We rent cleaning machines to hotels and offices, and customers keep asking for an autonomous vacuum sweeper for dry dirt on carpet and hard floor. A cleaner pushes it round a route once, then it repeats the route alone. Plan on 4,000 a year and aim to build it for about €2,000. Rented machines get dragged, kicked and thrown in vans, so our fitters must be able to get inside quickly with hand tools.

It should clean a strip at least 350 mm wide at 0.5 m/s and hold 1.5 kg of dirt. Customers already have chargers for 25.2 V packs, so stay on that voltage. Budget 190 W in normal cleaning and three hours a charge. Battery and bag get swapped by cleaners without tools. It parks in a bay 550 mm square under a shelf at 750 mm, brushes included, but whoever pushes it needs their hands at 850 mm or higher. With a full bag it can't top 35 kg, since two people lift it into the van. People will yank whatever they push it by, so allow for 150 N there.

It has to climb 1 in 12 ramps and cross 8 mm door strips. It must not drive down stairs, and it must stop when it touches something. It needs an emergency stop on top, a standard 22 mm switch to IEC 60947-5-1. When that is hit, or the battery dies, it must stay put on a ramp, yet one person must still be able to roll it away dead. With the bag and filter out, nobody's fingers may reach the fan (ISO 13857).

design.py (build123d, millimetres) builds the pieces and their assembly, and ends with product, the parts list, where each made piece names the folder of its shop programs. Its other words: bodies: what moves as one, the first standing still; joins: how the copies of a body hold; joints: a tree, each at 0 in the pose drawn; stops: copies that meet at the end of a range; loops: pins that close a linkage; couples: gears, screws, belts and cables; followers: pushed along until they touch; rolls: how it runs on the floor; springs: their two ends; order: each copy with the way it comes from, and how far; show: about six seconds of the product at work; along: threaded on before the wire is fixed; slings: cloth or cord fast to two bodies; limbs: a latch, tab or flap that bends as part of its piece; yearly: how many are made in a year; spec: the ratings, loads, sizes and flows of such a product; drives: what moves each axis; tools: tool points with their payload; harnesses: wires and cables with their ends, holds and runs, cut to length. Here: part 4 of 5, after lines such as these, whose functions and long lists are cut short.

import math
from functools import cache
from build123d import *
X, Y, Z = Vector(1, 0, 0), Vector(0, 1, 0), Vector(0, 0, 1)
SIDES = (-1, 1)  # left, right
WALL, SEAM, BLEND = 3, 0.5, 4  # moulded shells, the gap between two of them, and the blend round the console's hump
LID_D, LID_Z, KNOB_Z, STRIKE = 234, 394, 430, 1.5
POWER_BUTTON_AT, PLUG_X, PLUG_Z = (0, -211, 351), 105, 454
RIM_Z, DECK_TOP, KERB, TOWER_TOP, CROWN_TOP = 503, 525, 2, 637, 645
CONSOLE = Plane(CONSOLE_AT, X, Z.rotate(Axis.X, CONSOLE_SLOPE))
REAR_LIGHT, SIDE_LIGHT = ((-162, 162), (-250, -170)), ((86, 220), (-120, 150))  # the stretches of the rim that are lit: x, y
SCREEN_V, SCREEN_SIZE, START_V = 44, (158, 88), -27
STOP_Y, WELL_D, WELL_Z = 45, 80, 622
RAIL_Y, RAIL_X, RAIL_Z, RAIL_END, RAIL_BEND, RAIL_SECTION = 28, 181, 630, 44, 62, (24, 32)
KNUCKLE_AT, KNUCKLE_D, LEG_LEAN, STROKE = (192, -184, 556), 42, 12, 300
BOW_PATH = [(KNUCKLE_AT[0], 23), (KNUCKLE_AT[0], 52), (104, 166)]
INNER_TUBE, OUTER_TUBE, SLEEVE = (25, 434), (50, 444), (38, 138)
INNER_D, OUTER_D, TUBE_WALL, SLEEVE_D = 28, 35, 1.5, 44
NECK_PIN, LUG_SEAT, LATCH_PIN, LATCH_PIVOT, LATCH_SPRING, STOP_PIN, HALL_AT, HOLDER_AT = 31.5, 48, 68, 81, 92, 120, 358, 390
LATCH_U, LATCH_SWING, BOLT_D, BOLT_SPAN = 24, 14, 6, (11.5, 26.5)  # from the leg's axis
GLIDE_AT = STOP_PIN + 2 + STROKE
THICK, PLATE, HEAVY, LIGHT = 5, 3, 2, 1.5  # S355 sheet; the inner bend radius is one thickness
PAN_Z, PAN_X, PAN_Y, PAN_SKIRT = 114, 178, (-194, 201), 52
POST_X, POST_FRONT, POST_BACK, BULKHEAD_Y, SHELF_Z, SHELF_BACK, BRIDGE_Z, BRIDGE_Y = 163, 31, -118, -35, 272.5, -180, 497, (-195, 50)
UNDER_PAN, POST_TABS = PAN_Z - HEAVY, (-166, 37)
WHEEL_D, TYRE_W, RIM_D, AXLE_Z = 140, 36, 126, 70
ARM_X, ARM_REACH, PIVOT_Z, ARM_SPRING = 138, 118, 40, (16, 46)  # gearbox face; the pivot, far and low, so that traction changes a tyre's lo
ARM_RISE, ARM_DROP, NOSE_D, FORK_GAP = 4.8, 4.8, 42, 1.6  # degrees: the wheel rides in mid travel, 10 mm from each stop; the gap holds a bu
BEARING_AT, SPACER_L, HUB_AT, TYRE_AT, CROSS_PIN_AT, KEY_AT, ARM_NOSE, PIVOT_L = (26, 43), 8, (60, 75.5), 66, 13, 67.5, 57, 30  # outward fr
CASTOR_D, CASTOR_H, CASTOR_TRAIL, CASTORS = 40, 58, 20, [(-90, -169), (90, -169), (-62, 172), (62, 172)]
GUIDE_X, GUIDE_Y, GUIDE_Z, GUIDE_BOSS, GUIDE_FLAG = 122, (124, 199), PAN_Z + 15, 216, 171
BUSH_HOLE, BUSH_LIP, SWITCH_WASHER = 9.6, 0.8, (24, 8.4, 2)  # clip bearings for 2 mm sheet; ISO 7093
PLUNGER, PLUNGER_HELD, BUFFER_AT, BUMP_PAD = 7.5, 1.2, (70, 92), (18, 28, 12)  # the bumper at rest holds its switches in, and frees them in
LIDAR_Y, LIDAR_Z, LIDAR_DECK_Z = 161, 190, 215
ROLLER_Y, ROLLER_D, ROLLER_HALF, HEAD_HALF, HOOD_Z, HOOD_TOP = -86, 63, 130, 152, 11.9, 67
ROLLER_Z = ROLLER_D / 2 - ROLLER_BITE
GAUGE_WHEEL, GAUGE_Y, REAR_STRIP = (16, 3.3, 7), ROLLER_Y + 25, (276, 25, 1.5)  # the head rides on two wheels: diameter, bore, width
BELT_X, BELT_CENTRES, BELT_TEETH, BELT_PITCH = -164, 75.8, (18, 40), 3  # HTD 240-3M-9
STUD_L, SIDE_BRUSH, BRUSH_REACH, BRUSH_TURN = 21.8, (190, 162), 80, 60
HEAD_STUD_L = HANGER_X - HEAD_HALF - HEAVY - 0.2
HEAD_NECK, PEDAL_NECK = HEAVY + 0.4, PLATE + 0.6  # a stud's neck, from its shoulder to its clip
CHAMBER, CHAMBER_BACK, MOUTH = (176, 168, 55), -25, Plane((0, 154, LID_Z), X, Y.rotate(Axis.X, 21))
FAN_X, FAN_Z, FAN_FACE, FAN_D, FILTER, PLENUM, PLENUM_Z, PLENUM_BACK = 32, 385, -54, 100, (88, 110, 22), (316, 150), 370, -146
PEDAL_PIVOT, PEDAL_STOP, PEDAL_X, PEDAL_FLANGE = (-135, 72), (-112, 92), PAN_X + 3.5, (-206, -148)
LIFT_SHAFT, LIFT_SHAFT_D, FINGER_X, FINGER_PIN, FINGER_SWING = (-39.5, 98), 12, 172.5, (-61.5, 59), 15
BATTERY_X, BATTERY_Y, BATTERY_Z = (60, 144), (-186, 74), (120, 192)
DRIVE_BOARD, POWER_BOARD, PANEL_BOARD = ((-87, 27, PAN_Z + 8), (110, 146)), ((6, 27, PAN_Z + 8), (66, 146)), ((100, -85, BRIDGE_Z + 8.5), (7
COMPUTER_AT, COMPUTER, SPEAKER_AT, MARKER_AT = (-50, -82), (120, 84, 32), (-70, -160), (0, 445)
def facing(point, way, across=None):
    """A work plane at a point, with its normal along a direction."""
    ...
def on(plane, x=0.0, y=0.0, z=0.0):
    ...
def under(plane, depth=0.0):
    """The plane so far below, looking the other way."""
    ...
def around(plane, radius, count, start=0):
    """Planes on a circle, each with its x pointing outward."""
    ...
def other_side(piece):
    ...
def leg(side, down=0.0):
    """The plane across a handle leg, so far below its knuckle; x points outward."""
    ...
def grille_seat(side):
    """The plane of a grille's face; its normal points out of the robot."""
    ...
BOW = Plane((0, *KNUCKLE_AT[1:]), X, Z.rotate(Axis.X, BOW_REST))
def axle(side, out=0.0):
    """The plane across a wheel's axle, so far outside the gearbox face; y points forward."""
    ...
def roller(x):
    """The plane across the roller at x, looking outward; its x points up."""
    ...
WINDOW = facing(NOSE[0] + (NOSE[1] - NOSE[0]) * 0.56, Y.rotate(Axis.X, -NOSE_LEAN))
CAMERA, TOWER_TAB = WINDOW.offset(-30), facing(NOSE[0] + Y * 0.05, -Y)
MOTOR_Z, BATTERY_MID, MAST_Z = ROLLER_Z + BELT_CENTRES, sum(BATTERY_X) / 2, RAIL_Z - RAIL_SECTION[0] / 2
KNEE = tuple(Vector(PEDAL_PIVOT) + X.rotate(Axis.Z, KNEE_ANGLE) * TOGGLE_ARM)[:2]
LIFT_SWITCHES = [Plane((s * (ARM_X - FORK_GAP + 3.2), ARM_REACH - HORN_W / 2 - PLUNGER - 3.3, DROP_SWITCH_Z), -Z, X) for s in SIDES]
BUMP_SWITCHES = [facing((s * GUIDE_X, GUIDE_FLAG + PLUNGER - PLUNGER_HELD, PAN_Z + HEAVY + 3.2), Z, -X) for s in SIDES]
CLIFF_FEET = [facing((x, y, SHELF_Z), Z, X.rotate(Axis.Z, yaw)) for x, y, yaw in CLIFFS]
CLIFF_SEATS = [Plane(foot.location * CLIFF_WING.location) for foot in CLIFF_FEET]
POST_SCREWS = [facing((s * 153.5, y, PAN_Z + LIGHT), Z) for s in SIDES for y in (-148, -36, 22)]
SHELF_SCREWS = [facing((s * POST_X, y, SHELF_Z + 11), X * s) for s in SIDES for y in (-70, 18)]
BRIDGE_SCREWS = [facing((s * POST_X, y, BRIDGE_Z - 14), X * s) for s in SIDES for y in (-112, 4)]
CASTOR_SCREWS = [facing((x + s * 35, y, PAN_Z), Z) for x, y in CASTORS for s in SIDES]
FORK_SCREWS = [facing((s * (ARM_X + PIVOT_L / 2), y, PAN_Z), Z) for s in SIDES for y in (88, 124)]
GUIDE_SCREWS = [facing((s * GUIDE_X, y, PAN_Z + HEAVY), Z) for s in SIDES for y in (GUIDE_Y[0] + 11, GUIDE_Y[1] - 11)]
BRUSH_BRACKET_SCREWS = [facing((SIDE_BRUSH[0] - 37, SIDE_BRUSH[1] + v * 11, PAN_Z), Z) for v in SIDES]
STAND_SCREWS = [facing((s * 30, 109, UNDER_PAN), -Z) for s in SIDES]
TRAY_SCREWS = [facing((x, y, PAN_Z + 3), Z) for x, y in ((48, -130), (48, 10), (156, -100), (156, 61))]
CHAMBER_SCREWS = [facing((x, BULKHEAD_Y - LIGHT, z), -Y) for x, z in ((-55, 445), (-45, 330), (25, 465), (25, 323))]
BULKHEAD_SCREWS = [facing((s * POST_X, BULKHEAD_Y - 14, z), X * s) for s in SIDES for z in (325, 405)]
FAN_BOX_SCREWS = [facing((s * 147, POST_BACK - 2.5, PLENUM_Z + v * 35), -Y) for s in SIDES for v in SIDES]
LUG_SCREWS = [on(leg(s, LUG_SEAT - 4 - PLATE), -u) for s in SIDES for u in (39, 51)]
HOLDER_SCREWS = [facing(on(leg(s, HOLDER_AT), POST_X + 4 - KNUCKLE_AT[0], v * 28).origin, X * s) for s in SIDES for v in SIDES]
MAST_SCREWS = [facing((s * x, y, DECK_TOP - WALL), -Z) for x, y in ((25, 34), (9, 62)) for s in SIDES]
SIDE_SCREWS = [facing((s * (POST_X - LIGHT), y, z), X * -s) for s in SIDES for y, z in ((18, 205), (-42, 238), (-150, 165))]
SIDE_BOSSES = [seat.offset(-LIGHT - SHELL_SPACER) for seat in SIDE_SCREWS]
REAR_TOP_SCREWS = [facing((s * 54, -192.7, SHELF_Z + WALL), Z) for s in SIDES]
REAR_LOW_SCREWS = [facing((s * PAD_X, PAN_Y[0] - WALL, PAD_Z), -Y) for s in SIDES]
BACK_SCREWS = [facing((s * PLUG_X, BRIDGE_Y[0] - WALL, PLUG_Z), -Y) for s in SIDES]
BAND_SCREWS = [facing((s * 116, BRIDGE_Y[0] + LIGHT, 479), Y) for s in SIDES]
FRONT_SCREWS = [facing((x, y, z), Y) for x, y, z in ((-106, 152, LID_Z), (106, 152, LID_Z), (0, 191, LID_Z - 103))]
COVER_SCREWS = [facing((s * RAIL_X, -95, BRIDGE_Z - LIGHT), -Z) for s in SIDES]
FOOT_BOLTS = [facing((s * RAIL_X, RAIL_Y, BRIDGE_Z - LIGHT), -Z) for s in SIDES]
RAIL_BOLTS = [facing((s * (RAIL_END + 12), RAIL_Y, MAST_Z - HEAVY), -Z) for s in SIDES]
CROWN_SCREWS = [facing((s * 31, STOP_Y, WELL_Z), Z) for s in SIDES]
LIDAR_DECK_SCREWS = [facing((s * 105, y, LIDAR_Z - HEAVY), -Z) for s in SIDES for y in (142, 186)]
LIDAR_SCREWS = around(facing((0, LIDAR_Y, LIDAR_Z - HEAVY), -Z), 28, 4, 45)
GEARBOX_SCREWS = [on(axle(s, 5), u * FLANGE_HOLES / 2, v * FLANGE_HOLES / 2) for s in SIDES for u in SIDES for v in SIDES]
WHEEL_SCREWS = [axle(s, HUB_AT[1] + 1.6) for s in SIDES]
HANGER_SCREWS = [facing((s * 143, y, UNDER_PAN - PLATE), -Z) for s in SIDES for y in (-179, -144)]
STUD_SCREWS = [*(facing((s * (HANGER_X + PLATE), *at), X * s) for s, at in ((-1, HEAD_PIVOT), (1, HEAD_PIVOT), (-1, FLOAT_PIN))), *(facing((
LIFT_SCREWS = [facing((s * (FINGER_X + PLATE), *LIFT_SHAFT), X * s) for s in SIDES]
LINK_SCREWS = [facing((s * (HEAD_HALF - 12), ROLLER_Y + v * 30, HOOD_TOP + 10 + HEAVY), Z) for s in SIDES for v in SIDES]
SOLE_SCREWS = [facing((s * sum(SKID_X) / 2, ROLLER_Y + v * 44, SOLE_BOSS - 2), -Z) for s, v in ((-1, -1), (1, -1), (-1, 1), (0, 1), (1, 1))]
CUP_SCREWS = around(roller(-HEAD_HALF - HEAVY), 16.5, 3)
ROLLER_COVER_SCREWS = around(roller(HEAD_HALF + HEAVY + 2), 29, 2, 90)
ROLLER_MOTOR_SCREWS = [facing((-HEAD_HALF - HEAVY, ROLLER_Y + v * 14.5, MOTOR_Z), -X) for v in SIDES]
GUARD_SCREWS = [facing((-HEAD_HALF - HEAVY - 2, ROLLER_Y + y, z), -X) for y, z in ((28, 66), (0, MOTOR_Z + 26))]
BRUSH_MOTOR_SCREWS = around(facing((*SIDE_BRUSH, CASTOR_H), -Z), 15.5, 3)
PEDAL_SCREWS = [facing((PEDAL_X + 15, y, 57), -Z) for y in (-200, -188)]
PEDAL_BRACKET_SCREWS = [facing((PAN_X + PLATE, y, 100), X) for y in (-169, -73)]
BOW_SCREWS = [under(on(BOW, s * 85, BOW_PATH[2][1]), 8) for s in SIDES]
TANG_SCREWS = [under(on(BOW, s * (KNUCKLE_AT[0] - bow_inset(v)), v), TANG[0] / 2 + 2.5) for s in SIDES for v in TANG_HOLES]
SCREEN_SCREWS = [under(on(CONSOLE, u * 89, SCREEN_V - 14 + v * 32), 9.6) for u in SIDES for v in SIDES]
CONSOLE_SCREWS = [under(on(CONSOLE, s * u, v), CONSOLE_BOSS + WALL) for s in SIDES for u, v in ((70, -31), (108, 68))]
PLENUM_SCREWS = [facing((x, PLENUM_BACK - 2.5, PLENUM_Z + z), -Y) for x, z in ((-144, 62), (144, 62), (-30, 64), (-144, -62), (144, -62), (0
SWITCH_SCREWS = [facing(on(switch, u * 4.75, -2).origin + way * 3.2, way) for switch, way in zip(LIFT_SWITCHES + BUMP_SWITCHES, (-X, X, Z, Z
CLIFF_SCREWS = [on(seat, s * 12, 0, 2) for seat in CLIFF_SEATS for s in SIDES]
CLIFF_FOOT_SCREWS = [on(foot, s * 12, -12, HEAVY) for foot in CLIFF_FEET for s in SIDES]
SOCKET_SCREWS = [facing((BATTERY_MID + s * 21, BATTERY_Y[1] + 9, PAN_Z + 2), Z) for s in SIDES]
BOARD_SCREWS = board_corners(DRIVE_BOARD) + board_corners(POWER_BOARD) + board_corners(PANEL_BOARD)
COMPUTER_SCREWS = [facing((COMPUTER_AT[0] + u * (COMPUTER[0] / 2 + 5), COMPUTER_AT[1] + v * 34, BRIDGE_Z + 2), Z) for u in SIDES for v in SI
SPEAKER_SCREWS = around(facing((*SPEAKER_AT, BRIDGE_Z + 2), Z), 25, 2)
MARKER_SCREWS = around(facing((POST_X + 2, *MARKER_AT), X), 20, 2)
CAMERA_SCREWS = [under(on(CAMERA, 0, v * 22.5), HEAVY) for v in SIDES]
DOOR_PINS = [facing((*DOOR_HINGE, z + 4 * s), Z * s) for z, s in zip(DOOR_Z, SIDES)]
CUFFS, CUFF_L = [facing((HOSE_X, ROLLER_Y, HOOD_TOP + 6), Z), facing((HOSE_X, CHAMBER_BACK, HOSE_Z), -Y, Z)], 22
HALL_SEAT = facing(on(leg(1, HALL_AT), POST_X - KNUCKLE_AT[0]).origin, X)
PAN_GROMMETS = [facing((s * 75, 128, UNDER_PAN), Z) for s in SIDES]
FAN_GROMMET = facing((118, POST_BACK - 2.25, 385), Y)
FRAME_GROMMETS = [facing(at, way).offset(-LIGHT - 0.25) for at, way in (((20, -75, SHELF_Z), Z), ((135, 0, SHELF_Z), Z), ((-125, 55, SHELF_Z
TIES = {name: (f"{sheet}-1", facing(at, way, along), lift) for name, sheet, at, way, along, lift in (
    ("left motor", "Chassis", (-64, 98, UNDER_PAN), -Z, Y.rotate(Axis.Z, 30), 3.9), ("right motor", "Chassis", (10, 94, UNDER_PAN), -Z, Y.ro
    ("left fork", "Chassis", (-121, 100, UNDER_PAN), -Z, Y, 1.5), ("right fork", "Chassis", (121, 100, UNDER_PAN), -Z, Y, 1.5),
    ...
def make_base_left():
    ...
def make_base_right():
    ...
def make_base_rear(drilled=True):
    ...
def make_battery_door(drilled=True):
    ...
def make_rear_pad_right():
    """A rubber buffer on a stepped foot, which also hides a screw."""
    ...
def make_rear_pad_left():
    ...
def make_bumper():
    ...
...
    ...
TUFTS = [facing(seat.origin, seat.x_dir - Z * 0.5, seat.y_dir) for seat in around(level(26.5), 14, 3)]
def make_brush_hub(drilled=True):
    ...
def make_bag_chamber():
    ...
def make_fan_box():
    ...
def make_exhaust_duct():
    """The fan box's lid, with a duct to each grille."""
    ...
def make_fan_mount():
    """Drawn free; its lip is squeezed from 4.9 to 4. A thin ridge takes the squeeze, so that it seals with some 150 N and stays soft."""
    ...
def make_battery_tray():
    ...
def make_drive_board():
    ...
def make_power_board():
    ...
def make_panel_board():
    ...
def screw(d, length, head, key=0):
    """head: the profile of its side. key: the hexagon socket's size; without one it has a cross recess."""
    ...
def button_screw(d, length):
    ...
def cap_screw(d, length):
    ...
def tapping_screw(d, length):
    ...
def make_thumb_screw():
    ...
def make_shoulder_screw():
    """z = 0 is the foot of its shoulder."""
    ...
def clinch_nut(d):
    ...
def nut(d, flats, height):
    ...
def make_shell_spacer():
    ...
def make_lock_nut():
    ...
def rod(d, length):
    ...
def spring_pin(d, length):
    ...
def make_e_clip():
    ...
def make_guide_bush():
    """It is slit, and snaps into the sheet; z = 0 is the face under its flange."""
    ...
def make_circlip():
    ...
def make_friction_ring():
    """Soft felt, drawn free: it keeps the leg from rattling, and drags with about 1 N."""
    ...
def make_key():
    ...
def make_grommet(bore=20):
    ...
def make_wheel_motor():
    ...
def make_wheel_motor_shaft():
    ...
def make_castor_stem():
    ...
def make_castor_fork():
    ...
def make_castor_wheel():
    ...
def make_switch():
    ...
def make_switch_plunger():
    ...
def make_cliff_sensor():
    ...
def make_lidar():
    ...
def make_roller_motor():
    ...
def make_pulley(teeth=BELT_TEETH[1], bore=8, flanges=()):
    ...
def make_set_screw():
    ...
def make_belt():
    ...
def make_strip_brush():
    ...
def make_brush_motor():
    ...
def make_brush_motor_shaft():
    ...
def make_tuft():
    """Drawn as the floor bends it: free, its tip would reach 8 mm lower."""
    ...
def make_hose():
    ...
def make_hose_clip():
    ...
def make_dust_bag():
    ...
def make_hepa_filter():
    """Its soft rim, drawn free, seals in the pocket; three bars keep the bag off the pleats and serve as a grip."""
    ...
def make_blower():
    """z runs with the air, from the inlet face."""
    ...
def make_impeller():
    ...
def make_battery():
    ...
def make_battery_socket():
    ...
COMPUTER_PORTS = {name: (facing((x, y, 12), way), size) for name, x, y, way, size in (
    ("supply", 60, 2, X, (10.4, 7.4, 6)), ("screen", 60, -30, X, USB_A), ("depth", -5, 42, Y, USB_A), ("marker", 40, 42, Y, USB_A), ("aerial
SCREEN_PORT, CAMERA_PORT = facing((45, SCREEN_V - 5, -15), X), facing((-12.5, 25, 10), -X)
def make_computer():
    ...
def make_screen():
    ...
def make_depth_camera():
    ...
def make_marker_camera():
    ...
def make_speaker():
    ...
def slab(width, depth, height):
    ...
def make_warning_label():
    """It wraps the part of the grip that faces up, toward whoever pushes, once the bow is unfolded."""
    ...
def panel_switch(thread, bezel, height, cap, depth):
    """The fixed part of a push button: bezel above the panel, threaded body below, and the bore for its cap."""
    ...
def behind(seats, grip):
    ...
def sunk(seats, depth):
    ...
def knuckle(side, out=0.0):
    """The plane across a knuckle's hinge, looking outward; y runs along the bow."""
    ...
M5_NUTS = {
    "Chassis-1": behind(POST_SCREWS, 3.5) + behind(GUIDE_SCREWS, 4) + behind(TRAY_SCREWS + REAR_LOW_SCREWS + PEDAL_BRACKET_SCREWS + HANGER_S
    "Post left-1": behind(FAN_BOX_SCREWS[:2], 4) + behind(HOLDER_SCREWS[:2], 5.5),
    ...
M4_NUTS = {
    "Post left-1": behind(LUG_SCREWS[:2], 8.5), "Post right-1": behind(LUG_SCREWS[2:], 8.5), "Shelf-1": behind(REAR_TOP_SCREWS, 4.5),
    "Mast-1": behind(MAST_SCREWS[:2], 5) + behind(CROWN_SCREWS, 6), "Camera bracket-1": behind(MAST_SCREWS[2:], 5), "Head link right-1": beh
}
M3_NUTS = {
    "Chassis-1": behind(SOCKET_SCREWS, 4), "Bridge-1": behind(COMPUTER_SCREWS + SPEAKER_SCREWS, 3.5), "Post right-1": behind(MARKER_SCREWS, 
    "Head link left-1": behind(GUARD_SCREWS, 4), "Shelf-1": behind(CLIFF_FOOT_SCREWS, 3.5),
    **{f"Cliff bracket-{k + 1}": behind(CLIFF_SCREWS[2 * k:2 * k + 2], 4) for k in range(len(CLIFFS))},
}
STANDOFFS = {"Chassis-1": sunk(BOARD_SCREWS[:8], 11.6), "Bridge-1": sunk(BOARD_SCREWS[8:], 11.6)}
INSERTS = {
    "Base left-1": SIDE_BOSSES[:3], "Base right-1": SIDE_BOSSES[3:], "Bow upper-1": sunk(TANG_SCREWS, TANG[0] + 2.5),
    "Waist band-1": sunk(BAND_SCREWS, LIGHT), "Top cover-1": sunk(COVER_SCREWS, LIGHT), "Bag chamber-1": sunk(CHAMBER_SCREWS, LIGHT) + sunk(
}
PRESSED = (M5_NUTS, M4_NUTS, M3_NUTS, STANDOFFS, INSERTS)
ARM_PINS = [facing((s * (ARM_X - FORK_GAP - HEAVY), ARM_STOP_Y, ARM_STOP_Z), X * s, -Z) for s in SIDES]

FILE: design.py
BAR_PINS = [facing((s * (ARM_X + PIVOT_L / 2), ARM_REACH, PIVOT_Z), Z) for s in SIDES]
GUIDE_PINS = [facing((s * GUIDE_X, GUIDE_BOSS, GUIDE_Z), -Y, -Z) for s in SIDES]
STUDS = [facing(seat.offset(-sheet).origin, -seat.z_dir, -Z) for seat, sheet in zip(STUD_SCREWS, 3 * [PLATE] + 2 * [HEAVY])]
LINK_PINS = [facing((x, *at), -X, Z) for x, at in ((PEDAL_X + PLATE, KNEE), (PEDAL_X - 0.5, FINGER_PIN))]
ARM_CLIPS, LINK_CLIPS = sunk(ARM_PINS, -ARM_GRIP - 0.05), sunk(LINK_PINS, -LINK_GRIP - 0.05)
GUIDE_CLIPS = [seat.offset(length) for length in GUIDE_GROOVES for seat in GUIDE_PINS]
GUIDE_BUSHES = [facing((s * GUIDE_X, y, GUIDE_Z), Y) for s in SIDES for y in (GUIDE_Y[0] + HEAVY, GUIDE_Y[1])]
FLAGS = sunk(GUIDE_PINS, GUIDE_FLAG - GUIDE_BOSS)
BUMPER_SPRINGS = sunk(FLAGS, -SWITCH_WASHER[2])
STUD_CLIPS = sunk(STUDS[:3], -HEAD_STUD_L - HEAD_NECK - 0.05) + sunk(STUDS[3:], -STUD_L - PEDAL_NECK - 0.05)
BUSHES = [facing(seat.origin + X * u * (PIVOT_L / 2 + FORK_GAP), X * u) for seat in BAR_PINS for u in SIDES]
SPRING_SEATS = [facing((s * (ARM_X + ARM_SPRING[0]), ARM_SPRING[1], z), way) for s in SIDES for z, way in ((AXLE_Z + 2.6, Z), (UNDER_PAN, -Z))]
CASTOR_NUTS = [facing((x, y, CASTOR_H + HEAVY), Z) for x, y in CASTORS]
RAIL_NUTS = [facing((s * x, RAIL_Y, z + WALL), Z, Y) for s in SIDES for x, z in ((RAIL_X, DECK_TOP + 0.05), (RAIL_END + 12, MAST_Z + 0.2))]
PEDAL_COIL = facing((PEDAL_X + 7, *PEDAL_PIVOT), X, Y.rotate(Axis.X, PEDAL_SPRING_TURN))
BUMP_PADS = [*(facing((s * (ARM_X + 26.5), 0, UNDER_PAN), -Z) for s in SIDES), *(facing((s * BUFFER_AT[0], PAN_Y[1], BUFFER_AT[1]), Y) for s in SIDES)]
STRIP_SEAT = on(facing((0, ROLLER_Y - 35.5, HOOD_Z), Y - Z / (45 - HOOD_Z)), 0, HOOD_Z - REAR_STRIP[1] / 2 - 0.3)
HUB_SCREW = [facing((*SIDE_BRUSH, 35), -Z)]
BOW_LABEL = facing(on(BOW, -45, BOW_PATH[2][1]).origin, X, (BOW.y_dir - BOW.z_dir).normalized())
ROLLER, BELT, BRUSH = facing((0, ROLLER_Y, ROLLER_Z), -X, Y + Z), roller(BELT_X), facing((*SIDE_BRUSH, 0), Z)
ROLLER_MOTOR, FAN = on(roller(-HEAD_HALF), BELT_CENTRES), facing((FAN_X, FAN_FACE, FAN_Z), -Y)
SET_SCREWS = [facing(on(BELT, x, r + 4).origin, BELT.y_dir) for x, r in ((0, 4), (BELT_CENTRES, 2.5))]
STOP_BUTTON, START_BUTTON, POWER_BUTTON = facing((0, STOP_Y, WELL_Z), Z), on(CONSOLE, 0, START_V), facing(POWER_BUTTON_AT, -Y)
ANTENNA = facing((-135, 72, DECK_TOP - WALL), -Z)

# Every metric screw and set screw comes with a patch of thread lock; the thumb screws have a reusable nylon one
FASTENERS = {
    "Screw M5x8": ("ISO7380 M5x8", POST_SCREWS + SHELF_SCREWS + BRIDGE_SCREWS + BULKHEAD_SCREWS + CASTOR_SCREWS + FORK_SCREWS + GUIDE_SCREWS + BRUSH_BRACKET_SCREWS + STAND_SCREWS
                   + TRAY_SCREWS + FAN_BOX_SCREWS + HOLDER_SCREWS + REAR_LOW_SCREWS + BACK_SCREWS + STUD_SCREWS + PEDAL_BRACKET_SCREWS + HANGER_SCREWS),
    "Screw M4x8": ("ISO7380 M4x8", MAST_SCREWS + CROWN_SCREWS + CHAMBER_SCREWS + SIDE_SCREWS + REAR_TOP_SCREWS + BAND_SCREWS + COVER_SCREWS + ROLLER_MOTOR_SCREWS),
    "Screw M3x6": ("ISO7380 M3x6", LIDAR_SCREWS + GUARD_SCREWS + BRUSH_MOTOR_SCREWS + CLIFF_SCREWS + CLIFF_FOOT_SCREWS + SOCKET_SCREWS + BOARD_SCREWS
                   + COMPUTER_SCREWS + SPEAKER_SCREWS + MARKER_SCREWS + CAMERA_SCREWS + HUB_SCREW),
    "Screw M6x12": ("ISO7380 M6x12", WHEEL_SCREWS + RAIL_BOLTS),
    "Screw M6x40": ("ISO4762 M6x40", FOOT_BOLTS),
    "Screw M5x12": ("ISO4762 M5x12", GEARBOX_SCREWS),
    "Screw M4x20": ("ISO7380 M4x20", TANG_SCREWS),
    "Thumb screw": ("knurled thumb screw DIN 464 M4 x 8", ROLLER_COVER_SCREWS),
    "Shoulder screw": ("socket shoulder screw, shoulder 8 x 4, M6 x 10", LIFT_SCREWS),
    "Screw M4x12": ("ISO7380 M4x12", LUG_SCREWS),
    "Screw M2x10": ("ISO4762 M2x10", SWITCH_SCREWS),
    "Strike screw": ("steel screw M4 x 8 with a flat head 8 x 1.5", FRONT_SCREWS),
    "Tapping screw 2.9x9.5": ("TAPPING 2.9x9.5", SOLE_SCREWS + CUP_SCREWS + CONSOLE_SCREWS),
    "Tapping screw 2.9x6.5": ("TAPPING 2.9x6.5", SCREEN_SCREWS),
    "Tapping screw 3.5x9.5": ("TAPPING 3.5x9.5", LINK_SCREWS + PLENUM_SCREWS + LIDAR_DECK_SCREWS),
    "Tapping screw 3.5x13": ("TAPPING 3.5x13", PEDAL_SCREWS),
    "Tapping screw 3.5x16": ("TAPPING 3.5x16", BOW_SCREWS),
    "Set screw": ("ISO4026 M3x4", SET_SCREWS),
    "Clinch nut M5": ("CLINCH M5", sum(M5_NUTS.values(), [])),
    "Clinch nut M4": ("CLINCH M4", sum(M4_NUTS.values(), [])),
    "Clinch nut M3": ("CLINCH M3", sum(M3_NUTS.values(), [])),
    "Standoff": ("STANDOFF M3x10", sum(STANDOFFS.values(), [])),
    "Insert": ("INSERT M4x6", sum(INSERTS.values(), [])),
    "Clip": ("DIN6799 6", ARM_CLIPS + GUIDE_CLIPS + STUD_CLIPS + LINK_CLIPS),
    "Castor nut": ("ISO7040 M8", CASTOR_NUTS),
    "Rail nut": ("ISO4032 M6", RAIL_NUTS),
}


def at_each(seats, shape):
    return [seat.location * shape for seat in (FASTENERS[seats][1] if isinstance(seats, str) else seats)]


if __name__ == "__main__":
    legs, axles = [leg(s) for s in SIDES], [axle(s) for s in SIDES]
    wheels = [facing(seat.origin, seat.z_dir, seat.y_dir) for seat in axles]
    forks = [facing(seat.origin, seat.z_dir) for seat in legs]
    rails = [facing((0, RAIL_Y, 0), Z, X * s) for s in SIDES]
    castors = [facing((x, y, 0), Z) for x, y in CASTORS]
    wheel_bearings = [axle(s, out) for s in SIDES for out in BEARING_AT]
    roller_bearings = [roller(x) for x in (7 - HEAD_HALF, HEAD_HALF - COVER_SEAT - 7, 14 - HEAD_HALF)]
    parked = around(BRUSH, 0, 1, BRUSH_TURN)[0]
    outward = lambda down, u: [facing(on(leg(s, down), u).origin, X * s) for s in SIDES]
    assembly = Compound(children=[
        make_chassis(),  # Chassis-1
        make_post_left(),  # Post left-1
        make_post_right(),  # Post right-1
        make_shelf(),  # Shelf-1
        make_bridge(),  # Bridge-1
        make_bulkhead(),  # Bulkhead-1
        make_base_left(),  # Base left-1
        make_base_right(),  # Base right-1
        *at_each(SIDE_BOSSES, make_shell_spacer()),  # Shell spacer
        make_base_rear(),  # Base rear-1
        make_battery_door(),  # Battery door-1
        *at_each(behind(DOOR_PINS, 0), spring_pin(3, 10)),  # Door pin
        make_rear_pad_left(),  # Rear pad left-1
        make_rear_pad_right(),  # Rear pad right-1
        make_waist_front(),  # Waist front-1
        make_waist_back(),  # Waist back-1
        make_waist_band(),  # Waist band-1
        *at_each(sunk(BACK_SCREWS, -17), make_screw_plug()),  # Screw plug
        *at_each([grille_seat(s) for s in SIDES], make_grille()),  # Grille
        *at_each([grille_seat(s).offset(-11) for s in SIDES], make_exhaust_foam()),  # Exhaust foam
        make_bag_lid(),  # Bag lid-1
        *at_each(sunk(FRONT_SCREWS, -STRIKE), rod(8, 5)),  # Lid magnet
        MOUTH.offset(-1).location * make_lid_seal(),  # Lid seal-1
        make_light_strip_rear(),  # Light strip rear-1
        make_light_strip_left(),  # Light strip left-1
        make_light_strip_right(),  # Light strip right-1
        make_top_cover(),  # Top cover-1
        CONSOLE.location * make_console(),  # Console-1
        make_tower(),  # Tower-1
        WINDOW.location * make_camera_window(),  # Camera window-1
        make_crown(),  # Crown-1
        *at_each([facing((s * 66, -11, CROWN_TOP), Z) for s in SIDES], make_bow_rest()),  # Bow rest
        make_mast(),  # Mast-1
        make_camera_bracket(),  # Camera bracket-1
        *at_each(rails, make_rail_half_a()),  # Rail half A
        *at_each(rails, make_rail_half_b()),  # Rail half B

        BOW.location * make_bow_upper(),  # Bow upper-1
        BOW.location * make_bow_lower(),  # Bow lower-1
        BOW_LABEL.location * make_warning_label(),  # Warning label-1
        *at_each([knuckle(s) for s in SIDES], make_bow_tongue()),  # Bow tongue
        *at_each(forks, make_knuckle_cheek_left()),  # Knuckle cheek left
        *at_each(forks, make_knuckle_cheek_right()),  # Knuckle cheek right
        *at_each([knuckle(s) for s in SIDES], make_lock_pin()),  # Lock pin
        *at_each([knuckle(s) for s in SIDES], make_lock_button()),  # Lock button
        *at_each([knuckle(s, 13) for s in SIDES], make_spring("lock")),  # Lock spring
        *at_each(legs, make_inner_tube()),  # Inner tube
        *at_each(outward(NECK_PIN, -14), spring_pin(5, 28)),  # Neck pin
        *at_each(legs, make_glide_ring()),  # Glide ring
        *at_each(outward(GLIDE_AT + 5, -15), spring_pin(3, 30)),  # Glide pin
        outward(HALL_AT, -13.6)[1].location * rod(6, 3),  # Leg magnet-1
        *at_each(legs, make_outer_tube()),  # Outer tube
        *at_each(legs, make_tube_plug()),  # Tube plug
        *at_each(legs, make_sleeve()),  # Sleeve
        *at_each([leg(s, OUTER_TUBE[0] - 1) for s in SIDES], make_friction_ring()),  # Friction ring
        *at_each([leg(s, OUTER_TUBE[0]) for s in SIDES], ring(33, 28.3, 1)),  # Backup ring
        *at_each(outward(STOP_PIN, -20.3), spring_pin(4, 6)),  # Stop pin
        on(leg(1, LUG_SEAT - 4), -KNUCKLE_AT[0]).location * make_handle_yoke(),  # Handle yoke-1
        *at_each(legs, make_leg_holder()),  # Leg holder
        *at_each([leg(s, LATCH_PIVOT) for s in SIDES], make_leg_latch()),  # Leg latch
        *at_each([facing(leg(s, LATCH_PIN).origin, X * s, leg(s).y_dir) for s in SIDES], make_latch_bolt()),  # Latch bolt
        *at_each([facing(on(leg(s, LATCH_PIN), LATCH_U, -10).origin, leg(s).y_dir) for s in SIDES], spring_pin(2, 20)),  # Latch pin
        *at_each([facing(on(leg(s, LATCH_PIVOT), LATCH_U, -10).origin, leg(s).y_dir) for s in SIDES], spring_pin(2.5, 20)),  # Latch pivot
        *at_each(outward(LATCH_SPRING, OUTER_D / 2), make_spring("latch")),  # Latch spring

        *at_each([facing((s * (ARM_X + PIVOT_L / 2), 0, 0), Z) for s in SIDES], make_arm_fork()),  # Arm fork
        *at_each(ARM_PINS, make_arm_pin()),  # Arm pin
        *at_each(BUSHES, turned([(4.03, -1), (7.5, -1), (7.5, 0), (5, 0), (5, 3), (4.03, 3)])),  # Pivot bush
        axles[0].location * make_wheel_arm_left(),  # Wheel arm left-1
        axles[1].location * make_wheel_arm_right(),  # Wheel arm right-1
        facing((0, ARM_REACH, PIVOT_Z), X, Z).location * make_torsion_bar(),  # Torsion bar-1
        *at_each(sunk(BAR_PINS, 9), spring_pin(3, 18)),  # Bar pin
        *at_each(axles, make_wheel_motor()),  # Wheel motor
        *at_each(axles, make_wheel_motor_shaft()),  # Wheel motor output
        *at_each(axles, make_wheel_shaft()),  # Wheel shaft
        *at_each([facing(on(axle(s, CROSS_PIN_AT), 0, -10).origin, Y) for s in SIDES], spring_pin(4, 20)),  # Cross pin
        *at_each(wheel_bearings, ring(32, 20.6, 9)),  # Wheel bearing outer
        *at_each(wheel_bearings, ring(20.4, 15, 9)),  # Wheel bearing inner
        *at_each([seat.offset(9) for seat in wheel_bearings], make_bearing_spacer()),  # Bearing spacer
        *at_each([axle(s, BEARING_AT[1] + 9) for s in SIDES], make_circlip()),  # Circlip
        *at_each(axles, make_key()),  # Key
        *at_each(wheels, make_hub_insert()),  # Hub insert
        *at_each(wheels, make_wheel_hub()),  # Wheel hub
        *at_each(wheels, make_tyre()),  # Tyre
        *at_each([axle(s, HUB_AT[1]) for s in SIDES], ring(24, 6.4, 1.6)),  # Wheel washer
        *at_each([axle(s, HUB_AT[1]) for s in SIDES], make_hub_cap()),  # Hub cap
        *at_each(SPRING_SEATS, make_spring_seat()),  # Spring seat
        *at_each(sunk(SPRING_SEATS[::2], -2), make_spring("arm")),  # Arm spring
        *at_each(BUMP_PADS, make_bump_pad()),  # Bump pad
        *at_each(LIFT_SWITCHES + BUMP_SWITCHES, make_switch()),  # Switch
        *at_each(LIFT_SWITCHES + [on(seat, 0, -PLUNGER_HELD) for seat in BUMP_SWITCHES], make_switch_plunger()),  # Switch plunger
        *at_each(castors, make_castor_bracket()),  # Castor bracket
        *at_each(castors, make_castor_stem()),  # Castor stem
        *at_each(castors, make_castor_fork()),  # Castor fork
        *at_each([facing((x, y - CASTOR_TRAIL, CASTOR_D / 2), X) for x, y in CASTORS], make_castor_wheel()),  # Castor wheel

        make_bumper(),  # Bumper-1
        *at_each(GUIDE_PINS, make_guide_pin()),  # Guide pin
        *at_each(BUMPER_SPRINGS, make_spring("bumper")),  # Bumper spring
        *at_each(FLAGS, ring(*SWITCH_WASHER)),  # Switch washer
        *at_each(GUIDE_BUSHES, make_guide_bush()),  # Guide bush
        *at_each([facing((s * GUIDE_X, 0, 0), Z) for s in SIDES], make_guide_bracket()),  # Guide bracket
        make_lidar_stand(),  # Lidar stand-1
        make_lidar_deck(),  # Lidar deck-1
        Location((0, LIDAR_Y, LIDAR_Z)) * make_lidar(),  # Lidar-1
        *at_each(CLIFF_FEET, make_cliff_bracket()),  # Cliff bracket

        *at_each(CLIFF_SEATS, make_cliff_sensor()),  # Cliff sensor

        make_hood(),  # Hood-1
        make_sole(),  # Sole-1
        *at_each(sunk(GAUGE_AXLES, GAUGE_WHEEL[2] / 2), ring(*GAUGE_WHEEL)),  # Gauge wheel
        *at_each(sunk(GAUGE_AXLES, 6), rod(3.04, 12)),  # Gauge axle
        STRIP_SEAT.location * make_rear_strip(),  # Rear strip-1
        make_head_link_left(),  # Head link left-1
        make_head_link_right(),  # Head link right-1
        make_head_hanger_left(),  # Head hanger left-1
        make_head_hanger_right(),  # Head hanger right-1
        *at_each(STUDS[:3], make_pivot_stud()),  # Pivot stud
        *at_each(STUDS[3:], make_pedal_stud()),  # Pedal stud
        under(roller(-HEAD_HALF)).location * make_bearing_cup(),  # Bearing cup-1
        under(roller(HEAD_HALF)).location * make_roller_cover(),  # Roller cover-1
        ROLLER.location * make_roller_spindle(),  # Roller spindle-1
        ROLLER.location * DOG_PIN.offset(-7).location * spring_pin(3, 14),  # Dog pin-1
        *at_each(roller_bearings, ring(22, 12.7, 7)),  # Roller bearing outer
        *at_each(roller_bearings, ring(12.5, 8, 7)),  # Roller bearing inner
        *at_each([roller(s * (ROLLER_HALF + 2)) for s in SIDES], make_felt_seal()),  # Felt seal
        *at_each([roller(s * ROLLER_HALF) for s in SIDES], make_thread_guard()),  # Thread guard
        ROLLER.location * make_roller_core(),  # Roller core-1
        ROLLER.location * make_roller_shaft(),  # Roller shaft-1
        *[ROLLER.location * pin for pin in at_each(sunk(CORE_PINS, 18), spring_pin(3, 36))],  # Core pin
        *at_each(around(ROLLER, 0, 4), make_strip_brush()),  # Strip brush
        ROLLER_MOTOR.location * make_roller_motor(),  # Roller motor-1
        ROLLER_MOTOR.offset(-20).location * rod(5, 38.5),  # Roller motor shaft-1
        BELT.location * make_pulley(),  # Roller pulley-1
        on(BELT, BELT_CENTRES).location * make_pulley(BELT_TEETH[0], 5, SIDES),  # Motor pulley-1
        BELT.location * make_belt(),  # Belt-1
        make_belt_guard(),  # Belt guard-1
        make_pedal_lever(),  # Pedal lever-1
        facing((PAN_X + 0.4, *PEDAL_PIVOT), X).location * make_pedal_hub(),  # Pedal hub-1
        facing((PEDAL_X - 0.5 - THICK, *KNEE), X, Vector(0, *FINGER_PIN) - Vector(0, *KNEE)).location * make_lift_link(),  # Lift link-1
        *at_each(LINK_PINS, make_link_pin()),  # Link pin
        facing((0, *LIFT_SHAFT), X).location * make_lift_shaft(),  # Lift shaft-1
        facing((-LIFT_HALF, *LIFT_SHAFT), X).location * make_lift_finger(),  # Lift finger-1
        facing((FINGER_X, *LIFT_SHAFT), X).location * make_lift_crank(),  # Lift crank-1
        make_pedal_bracket(),  # Pedal bracket-1
        make_pedal(),  # Pedal-1
        PEDAL_COIL.location * make_pedal_spring(),  # Pedal spring-1
        make_brush_bracket(),  # Brush bracket-1
        BRUSH.offset(CASTOR_H + HEAVY).location * make_brush_motor(),  # Brush motor-1
        parked.offset(CASTOR_H + HEAVY).location * make_brush_motor_shaft(),  # Brush motor output-1
        parked.location * make_brush_hub(),  # Brush hub-1
        *[parked.location * tuft for tuft in at_each(TUFTS, make_tuft())],  # Tuft

        make_hose(),  # Suction hose-1
        *at_each(CUFFS, ring(38.4, 35.4, CUFF_L)),  # Hose cuff
        *at_each([CUFFS[0].offset(4), CUFFS[1].offset(12.2)], make_hose_clip()),  # Hose clip
        make_bag_chamber(),  # Bag chamber-1
        make_dust_bag(),  # Dust bag-1
        facing((FAN_X, CHAMBER_BACK + 2.5, LID_Z), -Y).location * make_hepa_filter(),  # HEPA filter-1
        FAN.location * make_blower(),  # Blower-1
        FAN.location * make_impeller(),  # Impeller-1
        *at_each([FAN, under(FAN.offset(40))], make_fan_mount()),  # Fan mount
        make_fan_box(),  # Fan box-1
        make_exhaust_duct(),  # Exhaust duct-1

        make_battery_tray(),  # Battery tray-1
        Location((BATTERY_MID, BATTERY_Y[1], BATTERY_Z[0])) * make_battery(),  # Battery-1
        Location((BATTERY_MID, BATTERY_Y[1], PAN_Z)) * make_battery_socket(),  # Battery socket-1
        Location(DRIVE_BOARD[0]) * make_drive_board(),  # Drive board-1
        Location(POWER_BOARD[0]) * make_power_board(),  # Power board-1
        Location(PANEL_BOARD[0]) * make_panel_board(),  # Panel board-1
        Location((*COMPUTER_AT, BRIDGE_Z)) * make_computer(),  # Computer-1
        Location((*SPEAKER_AT, BRIDGE_Z)) * make_speaker(),  # Speaker-1
        ANTENNA.location * slab(50, 16, 1),  # Antenna-1
        make_led_tape_rear(),  # LED tape rear-1
        other_side(led_tape(*SIDE_LIGHT)),  # LED tape left-1
        led_tape(*SIDE_LIGHT),  # LED tape right-1
        CONSOLE.location * make_screen(),  # Screen-1
        CAMERA.location * make_depth_camera(),  # Depth camera-1
        facing((POST_X, *MARKER_AT), X).location * make_marker_camera(),  # Marker camera-1
        HALL_SEAT.location * turned([(0, -14), (4, -14), (4, 0), (6.5, 0), (6.5, 3), (4, 3), (4, 10), (0, 10)]),  # Hall switch-1
        under(HALL_SEAT, LIGHT).location * nut(8, 13, 4),  # Hall nut-1
        STOP_BUTTON.location * panel_switch(22, 50, 9, 26, 34),  # Stop switch-1
        STOP_BUTTON.location * turned([(0, -5), (4, -5), (4, 4.5), (13, 4.5), (13, 17), (20, 19), (20, 30, 3), (13, 31), (11, 30), (0, 30.5)]),  # Stop button-1
        START_BUTTON.location * panel_switch(22, 32, 9, 23, 22),  # Start switch-1
        START_BUTTON.location * turned([(0, -5), (4, -5), (4, 2.5), (11.5, 2.5), (11.5, 9.5, 1), (0, 10)]),  # Start button-1
        *at_each([under(STOP_BUTTON, WELL_Z - MAST_Z), under(START_BUTTON, WALL)], nut(22, 25, 3)),  # Panel nut M22
        POWER_BUTTON.location * panel_switch(16, 22, 3.5, 14, 20),  # Power switch-1
        POWER_BUTTON.location * turned([(0, -5), (4, -5), (4, 2), (7, 2), (7, 4, 0.6), (0, 4.5)]),  # Power button-1
        under(POWER_BUTTON, 2.5).location * nut(16, 19, 3),  # Panel nut M16-1
        *at_each([*PAN_GROMMETS, *FRAME_GROMMETS], make_grommet()),  # Grommet
        FAN_GROMMET.location * make_grommet(5.3),  # Fan grommet-1

        *at_each("Screw M5x8", button_screw(5, 8)),  # Screw M5x8
        *at_each("Screw M4x8", button_screw(4, 8)),  # Screw M4x8
        *at_each("Screw M3x6", button_screw(3, 6)),  # Screw M3x6
        *at_each("Screw M6x12", button_screw(6, 12)),  # Screw M6x12
        *at_each("Screw M6x40", cap_screw(6, 40)),  # Screw M6x40
        *at_each("Screw M5x12", cap_screw(5, 12)),  # Screw M5x12
        *at_each("Screw M4x20", button_screw(4, 20)),  # Screw M4x20
        *at_each("Thumb screw", make_thumb_screw()),  # Thumb screw
        *at_each("Shoulder screw", make_shoulder_screw()),  # Shoulder screw
        *at_each("Screw M4x12", button_screw(4, 12)),  # Screw M4x12
        *at_each("Screw M2x10", cap_screw(2, 10)),  # Screw M2x10
        *at_each("Strike screw", screw(4, 8, [(4, 0), (4, STRIKE)], 2)),  # Strike screw
        *at_each("Tapping screw 3.5x13", tapping_screw(3.5, 13)),  # Tapping screw 3.5x13
        *at_each("Tapping screw 2.9x9.5", tapping_screw(2.9, 9.5)),  # Tapping screw 2.9x9.5
        *at_each("Tapping screw 2.9x6.5", tapping_screw(2.9, 6.5)),  # Tapping screw 2.9x6.5
        *at_each("Tapping screw 3.5x9.5", tapping_screw(3.5, 9.5)),  # Tapping screw 3.5x9.5
        *at_each("Tapping screw 3.5x16", tapping_screw(3.5, 16)),  # Tapping screw 3.5x16
        *at_each("Set screw", make_set_screw()),  # Set screw
        *at_each("Clinch nut M5", clinch_nut(5)),  # Clinch nut M5
        *at_each("Clinch nut M4", clinch_nut(4)),  # Clinch nut M4
        *at_each("Clinch nut M3", clinch_nut(3)),  # Clinch nut M3
        *at_each("Standoff", ring(STANDOFF_HOLE, 3, 10)),  # Standoff
        *at_each("Insert", turned([(2, -6), (2.5, -6), (2.5, 0), (2, 0)])),  # Insert
        *at_each("Clip", make_e_clip()),  # Clip
        *at_each("Castor nut", make_lock_nut()),  # Castor nut
        *at_each("Rail nut", nut(6, 10, 5.2)),  # Rail nut
    ])


# ---------------------------------------------------------------- wiring
# Rails
#   VBAT    battery, 25.2 V (29.4 full), 7.5 A at normal suction, 16.5 A with every drive at its rating, fuse 20 A
#   VON     from VBAT through a 3 A fuse and the power switch; it feeds both converters and, through the stop switch, COIL
#   COIL    the relay's coil and both wheel brakes, 0.5 A: the stop switch, the power switch or a flat battery lets the brakes close
#   VMOT    from VBAT through a 30 A relay and soft-start MOSFETs in series, one for each contact of the stop switch; it feeds VFAN (fuse 7.5 A) and VDRV (fuse 10 A), which a TVS clamps at 35 V
#   VROLL   from VDRV through a 5 A fuse on the drive board, for the roller's lead. Every track and wire of VON and COIL bears their 3 A
#   +12V    TPS5430, 3 A: computer with its USB units 1.8 A, lidar 0.35 A
#   +5V     TPS5430, 3 A: LED tapes 0.6 A, speaker 0.4 A, sensors and controllers 0.4 A
# Loads and inputs: driver, harness
#   wheel motors, 2.7 A and 4.7 A peak, with Hall sensors and encoders: three BTN8982 half bridges and two phase current sensors each; the signals come in a screened cable, through RC filters; Left wheel, Right wheel
#   wheel brakes, spring-applied, 0.2 A each: from COIL through a MOSFET with its gate driver on the drive board; Left wheel, Right wheel
#   roller motor, 2.9 A and 4.2 A peak: an 18 milliohm MOSFET with its driver, freewheel diode and shunt; Roller.  Side brush, 0.35 A and 0.8 A peak: DRV8871; Right front
#   vacuum motor, 6 A: its own driver, with speed and tacho lines to the drive board; Fan
#   bump and lift switches: drive board; Left front, Right front.  Cliff sensors: drive board; Cliff.  Handle's Hall switch: drive board; Handle
#   stop switch: one contact in COIL, the other between ENABLE and ARMED, which turns the MOSFETs on; Stop, Riser.  Start switch, speaker, LED tapes: panel board
#   lidar: serial to the computer through Lidar, Riser and Computer.  Screen and cameras: USB.  CAN: a twisted pair in Drive link, Riser and Computer
# A socket is: its family, the nets in the order of its pins
MOTOR_PINS = "{0}_U {0}_V {0}_W GND GND +5V {0}_H1 COIL BRAKE - {0}_H2 {0}_H3 {0}_A {0}_B"  # the screen's pin and an empty one part power from signals
LINK, RISER = ("XH", "+5V GND CANH CANL FAN_PWM FAN_TACH NTC ENABLE COIL"), ("Micro-Fit", "+12V +5V CANH LIDAR_TX VON ENABLE GND GND CANL LIDAR_RX COIL ARMED")
SOCKETS = {
    "Power": {"J1": ("Mini-Fit", "VBAT VBAT NTC GND GND -"), "J2": ("Mini-Fit", "VFAN FAN_PWM GND FAN_TACH"), "J3": ("VH", "VDRV GND"), "J4": LINK,
              "J5": ("XH", "VKEY VON"), "J6": RISER, "J7": ("XH", "+12V GND LIDAR_TX LIDAR_RX")},
    "Drive": {"J1": ("Micro-Fit", MOTOR_PINS.format("L")), "J2": ("Micro-Fit", MOTOR_PINS.format("R")), "J3": ("Mini-Fit", "VROLL ROLLER"), "J4": ("PH", "+5V GND HANDLE"),
              "J5": ("PH", "L_BUMP GND L_LIFT GND"), "J6": ("PH", "R_BUMP GND R_LIFT GND BRUSH_A BRUSH_B"),
              "J7": ("VH", "VDRV GND"), "J8": LINK, "J9": ("PH", " ".join(f"+5V GND CLIFF{k}" for k in (1, 2, 3, 4)))},
    "Panel": {"J1": RISER, "J2": ("Micro-Fit", "+12V CANH LIDAR_TX GND CANL LIDAR_RX"), "J3": ("XH", "VON COIL ENABLE ARMED"), "J4": ("PH", "START GND"),
              "J5": ("XH", "SPK_A SPK_B"), "J6": ("PH", "+5V GND LED1"), "J7": ("PH", "+5V GND LED2")},
}
HOLDS = {name: {"tie": sheet, "at": list(seat.offset(lift).origin), "along": list(seat.x_dir)} for name, (sheet, seat, lift) in TIES.items()}
HOLDS["fan box"] = {"by": "Fan grommet-1", "at": list(FAN_GROMMET.offset(1).origin), "along": list(Y)}
HOLDS["light"] = {"by": "tape", "on": "Top cover-1", "at": [-149.8, -130, 545], "along": list(Y)}
SENSOR_CABLE = ("7x0.08 screened robot cable", 4, {4: "screen", 5: "black", 6: "orange", 7: "green", 11: "brown", 12: "violet", 13: "grey", 14: "white"})
COLOURS = {"GND": "black", "+5V": "orange", "+12V": "yellow", "CANH": "white", "CANL": "blue"}


def plug(board, ref):
    return {"board": f"{board} board-1", "ref": ref}


def end_on(copy, at, out, by="lead", **words):
    return {"on": copy, "by": by, "at": [round(v, 2) for v in at], "out": [round(v, 4) for v in out], **words}


def harness(name, after, ends, runs, cover=None, **words):
    holds = {stop: HOLDS[stop] for run in runs for stop in run if isinstance(stop, str) and stop in HOLDS}
    return {"name": name, "after": after, "ends": ends, "holds": holds, "runs": [{"via": run, "cover": cover} if cover else run for run in runs], **words}


def loom(name, after, socket, units, runs, cover=None, heavy=None, size="AWG26", cable=None, **on_plug):
    """A board's plug, whose pins go in their order to the units, each given as its end and its number of pins.
    heavy: size and amps, by pins. cable: its kind, its diameter, and the colours of its cores, by pins."""
    board, ref = socket.split()
    targets = [f"{key}.{pin + 1}" for key, (_, count) in units.items() for pin in range(count)]
    gauges = {pin: gauge for pins, gauge in (heavy or {}).items() for pin in pins}
    kind, d, in_cable = cable or ("", 0, {})
    wires, cores = [], []
    for pin, (net, target) in enumerate(zip(SOCKETS[board][ref][1].split(), targets), 1):
        gauge, amps = gauges.get(pin, (size, 0.05))
        colour = COLOURS.get(net, "red" if net[0] == "V" else ("brown", "violet", "grey", "green")[pin % 4])
        if pin in in_cable:
            cores.append([net, str(pin), str(pin), in_cable[pin], amps])
        elif net != "-":
            wires.append([net, f"board.{pin}", target, f"{gauge} {colour}", amps])
    cables = {"cables": [{"kind": kind, "d": d, "from": "board", "to": "unit", "cores": cores}]} if cable else {}
    return harness(name, after, {"board": plug(board, ref) | on_plug, **{key: end for key, (end, _) in units.items()}}, runs, cover, wires=wires, **cables)


def can_pair(high, low):
    return "2x0.14 twisted pair", 2.6, {high: COLOURS["CANH"], low: COLOURS["CANL"]}


def ready_made(name, after, port, far, run, kind="USB cable", d=3.2, amps=0.5):
    return harness(name, after, {"port": port, "unit": far}, [["unit", *run, "port"]], cables=[{"kind": kind, "d": d, "from": "port", "to": "unit", "amps": amps}])


def front_units(k):
    inward = X * -SIDES[k - 1]
    return {"bump": (end_on(f"Switch-{k + 2}", BUMP_SWITCHES[k - 1].origin + inward * 10, inward), 2), "lift": (end_on(f"Switch-{k}", on(LIFT_SWITCHES[k - 1], 0, -5).origin, -Y), 2)}


def port(name, by):
    seat = COMPUTER_PORTS[name][0]
    return end_on("Computer-1", seat.origin + Vector(*COMPUTER_AT, BRIDGE_Z), seat.z_dir, by, row=list(seat.x_dir))


HARNESSES = [
    loom("Battery", "Battery socket-1", "Power J1", {"unit": (end_on("Battery socket-1", (BATTERY_MID, BATTERY_Y[1] + 11, BATTERY_Z[0] + 33), Z), 5)}, [["unit", 120, [64, 82, 186], "board"]],
         heavy={(1, 2, 4, 5): ("AWG16", 8.3)}, size="AWG22"),
    loom("Drive supply", "Battery socket-1", "Power J3", {"unit": (plug("Drive", "J7"), 2)}, [["unit", 65, [-28, -13, 162], "board"]], heavy={(1, 2): ("AWG16", 8.7)}),
    loom("Drive link", "Battery socket-1", "Power J4", {"unit": (plug("Drive", "J8"), 9)}, [["unit", 70, [-30, 17, 165], "board"]], heavy={(1, 2, 9): ("AWG24", 0.4)}, cable=can_pair(3, 4)),
    *(loom(f"{side} wheel", "Battery socket-1", f"Drive J{k}", {"unit": (end_on(f"Wheel motor-{k}", on(axle(s, -114), 0, 22).origin, Y), 14)},
           [["unit", *held, [x, 128, 102], [x, 128, 137], [plug_x, 100, 162], "board"]], "braid", {(1, 2, 3): ("AWG20 flex", 2.7), (8, 9): ("AWG24 flex", 0.2)}, cable=SENSOR_CABLE, fitted_in_place=True,
           keyed=f"label {side.upper()} on the lead and beside the socket")
      for k, s, side, held, x, plug_x in ((1, -1, "Left", (114, "left motor", 150), -78, -100), (2, 1, "Right", (97, "right motor", 62, "under pan", 170), -71, -66))),
    loom("Roller", "Battery socket-1", "Drive J3", {"unit": (end_on("Roller motor-1", on(ROLLER_MOTOR, 21, 0, -60).origin, Z, "spade 4.8", row=[1, 0, 0], pitch=9), 2)},
         [["unit", 220, [-95, -62, 238], "board"]], heavy={(1, 2): ("AWG20 flex", 2.9)}),
    loom("Left front", "Battery socket-1", "Drive J5", front_units(1),
         [["board", 145, [-132, 90, 165], [-101, 120, 128], "left deck"], ["left deck", 55, [-95, 172, 120], "bump"],
          ["left deck", 135, [-88, 160, 124], [-82, 140, 126], [-81, 134, 104], [-108, 122, 104], "left fork", 65, [-124, 76, 102], [-138, 74, 96], "lift"]]),
    loom("Right front", "@lidar", "Drive J6", front_units(2) | {"brush": (end_on("Brush motor-1", (*SIDE_BRUSH, CASTOR_H + HEAVY + 56), Z), 2)},
         [["board", 95, [-36, 100, 154], "stand", 110, [58, 103, 130], "right deck"], ["right deck", 100, [102, 116, 119], [98, 170, 120], "bump"], ["right deck", 150, [135, 98, 117], [168, 108, 126], [184, 148, 136], "brush"],
          ["right deck", 145, [100, 112, 128], [78, 129, 122], [78, 128, 104], [108, 122, 104], "right fork", 65, [124, 76, 102], [138, 74, 96], "lift"]], heavy={(5, 6): ("AWG24", 0.35)}),
    loom("Cliff", "@shelf", "Drive J9", {f"cliff{k}": (end_on(f"Cliff sensor-{k}", seat.offset(11).origin, seat.z_dir, "JST PH 3", row=list(seat.x_dir), keyed="each branch reaches only its own sensor"), 3)
                                         for k, seat in enumerate(CLIFF_SEATS, 1)},
         [["board", 215, [-128, 45, 230], [-125, 55, 272], [-114, 72, 286], "left cliff"], ["left cliff", 70, "cliff1"], ["left cliff", 80, "cliff2"], ["left cliff", 105, [-70, 112, 277], "mid cliff", 90, "right cliff"],
          ["right cliff", 85, [88, 118, 290], "cliff3"], ["right cliff", 105, "cliff4"]], "braid"),
    loom("Lidar", "@lidar", "Power J7", {"unit": (end_on("Lidar-1", (0, LIDAR_Y - 35, LIDAR_Z + 9), -Y), 4)}, [["unit", 90, [3, 100, 182], "board"]], "sleeve", {(1, 2): ("AWG22", 0.35)}),
    loom("Riser", "Panel board-1", "Power J6", {"unit": (plug("Panel", "J1") | {"fitted_in_place": True}, 12)},
         [["board", 170, [20, 25, 230], "under shelf", 150, [120, 3, 255], [135, 0, 272], "post", 125, [152, -16, 400], "post head", 145, [118, -17, 478], [108, -18, 497], [109, -33, 541], "unit"]], "braid",
         {(1, 7): ("AWG20", 1.8), (2, 8): ("AWG22", 1.1), (5, 11): ("AWG22", 0.5)}, cable=can_pair(3, 9)),
    loom("Fan", "Panel board-1", "Power J2", {"unit": (end_on("Blower-1", on(FAN, 29, 0, 74).origin, X), 4)},
         [["unit", 72, [100, -138, 385], "fan box", 140, [116, -92, 340], "fan", 200, [35, -75, 284], [23, -73, 268], "board"]], "braid", {(1, 3): ("AWG18", 6)}, "AWG24", fitted_in_place=True),
    loom("Handle", "Panel board-1", "Drive J4", {"unit": (end_on("Hall switch-1", HALL_SEAT.offset(-14).origin, -X), 3)}, [["unit", 135, "handle", 215, [-30, -45, 215], "board"]], "sleeve"),
    loom("Power switch", "Panel board-1", "Power J5", {"unit": (end_on("Power switch-1", POWER_BUTTON.offset(-20).origin, Y, "spade 2.8", row=[1, 0, 0], pitch=6), 2)},
         [["unit", 210, [-8, -160, 362], [-38, -164, 345], [-25, -166, 305], [8, -160, 280], "power", 215, [16, -90, 282], [17, -77, 268], "board"]], heavy={(1, 2): ("AWG22", 1.5)}),
    loom("Computer", "Panel board-1", "Panel J2", {"unit": (port("supply", "Micro-Fit 2x3"), 6)}, [["unit", 85, [55, -80, 540], "board"]], heavy={(1, 4): ("AWG20", 1.8)}, cable=can_pair(2, 5)),
    loom("Speaker", "Panel board-1", "Panel J5", {"unit": (end_on("Speaker-1", (SPEAKER_AT[0] + 16, SPEAKER_AT[1] - 12, BRIDGE_Z + 5), (0.8, -0.6, 0)), 2)},
         [["unit", 80, "speaker", 105, [64, -125, 526], "board"]], "twisted", {(1, 2): ("AWG26", 0.4)}),
    # the top's leads have service loops under the hump: it lifts by 90 mm, and a hand reaches their plugs
    loom("Rear light", "Panel board-1", "Panel J6", {"unit": (end_on("LED tape rear-1", (100, -216.3, RIM_Z + 3), Y), 3)}, [["unit", 180, [98, -197, 522], [112, -165, 545], [105, -125, 562], "board"]], heavy={(1, 2): ("AWG24", 0.4)},
         keyed="label REAR on the lead and beside the socket"),
    loom("Right light", "Panel board-1", "Panel J7", {"unit": (end_on("LED tape right-1", (201.7, -65, RIM_Z + 3), -X), 3)}, [["unit", 170, [152, -62, 510], [130, -55, 545], [122, -76, 565], "board"]], heavy={(1, 2): ("AWG24", 0.2)},
         keyed="label SIDE on the lead and beside the socket"),
    harness("Left light", "LED tape left-1", {"rear": end_on("LED tape rear-1", TAPE_SOCKET.origin, Y, "JST PH 3", row=[1, 0, 0]), "unit": end_on("LED tape left-1", (-201.7, -65, RIM_Z + 3), X)},
            [["rear", 110, [-108, -190, 524], [-135, -165, 540], "light", 125, [-148, -80, 520], "unit"]], wires=[[net, f"rear.{pin}", f"unit.{pin}", f"AWG24 {COLOURS.get(net, 'green')}", 0.2] for pin, net in enumerate(("+5V", "GND", "LED3"), 1)]),
    loom("Start", "Panel board-1", "Panel J4", {"unit": (end_on("Start switch-1", START_BUTTON.offset(-22).origin, -CONSOLE.z_dir, "spade 2.8", row=[1, 0, 0], pitch=8), 2)}, [["unit", 200, [18, -150, 525], [45, -145, 555], [66, -105, 555], "board"]], size="AWG24"),
    loom("Stop", "Panel board-1", "Panel J3", {"unit": (end_on("Stop switch-1", STOP_BUTTON.offset(-34).origin, -Z, "spade 2.8", row=[0, 1, 0], pitch=5), 4)},
         [["unit", 270, [30, 48, 555], [56, 42, 520], [58, 10, 512], [62, -20, 540], [78, -42, 556], "board"]], "sleeve", size="AWG22"),
    ready_made("Screen", "Panel board-1", port("screen", "USB-A"), end_on("Screen-1", CONSOLE.from_local_coords(SCREEN_PORT.origin), X, "USB-C", row=list(CONSOLE.y_dir)), [220, [112, -108, 578], [118, -100, 550], [78, -108, 535]]),
    ready_made("Depth camera", "Panel board-1", port("depth", "USB-A"), end_on("Depth camera-1", CAMERA.from_local_coords(CAMERA_PORT.origin), -X, "USB-C", row=list(CAMERA.y_dir)), [260, [-56, 80, 555], [-58, 52, 520], [-85, 42, 508], [-108, 18, 506], [-85, 6, 506], [-62, 18, 508]]),
    ready_made("Marker camera", "Panel board-1", port("marker", "USB-A"), end_on("Marker camera-1", (POST_X + 19, MARKER_AT[0], MARKER_AT[1] - 15), -Z),
               [315, [162, 0, 400], [125, 0, 440], [112, -11, 497], [85, -2, 516], [20, 12, 510]]),
    ready_made("Antenna", "Panel board-1", port("aerial", "SMA"), end_on("Antenna-1", on(ANTENNA, 0, 8, 1).origin, (0, -0.96, -0.28)), [200, [-125, 30, 505], [-165, -5, 503], [-160, -45, 505]], "coax", 1.2, 0.05),
]


# ---------------------------------------------------------------- the product
def copies(name, *numbers):
    return [f"{name}-{k}" for k in numbers]


def nth(k, *names):
    return [f"{name}-{k}" for name in names]


def named(seats):
    """The fasteners that sit on these planes."""
    return [f"{name}-{k}" for seat in seats for name, (_, places) in FASTENERS.items() for k, place in enumerate(places, 1) if place is seat]


def put(what, way=None, travel=60):
    step = {"put": [what] if isinstance(what, str) else what}
    return step | {"from": [round(v, 4) for v in way], "travel": travel} if way else step


def fit(seats, travel=20):
    """One step for each direction from which these fasteners come."""
    ways = {}
    for seat in seats:
        ways.setdefault(tuple(round(v, 4) + 0 for v in seat.z_dir), []).append(seat)
    return [put(named(some), way, travel) for way, some in ways.items()]


def group(name, steps, way, travel=60):
    return [{"group": name, "steps": steps}, put("@" + name, way, travel)]


def led_in(name, steps, *moves):
    """A group that comes in by several straight moves, given from its place outward."""
    return [{"group": name, "steps": steps}, put("@" + name, moves[-1].normalized(), moves[-1].length) | {"path": [list(move) for move in moves]}]


def prepared(copy):
    """A piece with its nuts, standoffs and inserts pressed in."""
    return [put(copy), *fit([seat for table in PRESSED for seat in table.get(copy, [])], 12)]


def with_nuts(copy, way, travel=60):
    return group(copy[:-2].lower() + " " + copy[-1], prepared(copy), way, travel)


CHARCOAL, BLACK, WHITE, BLUE, GREY = "#34373e plastic", "#26282d plastic", "#e9eaec plastic", "#1668c8 plastic", "#55575b plastic"
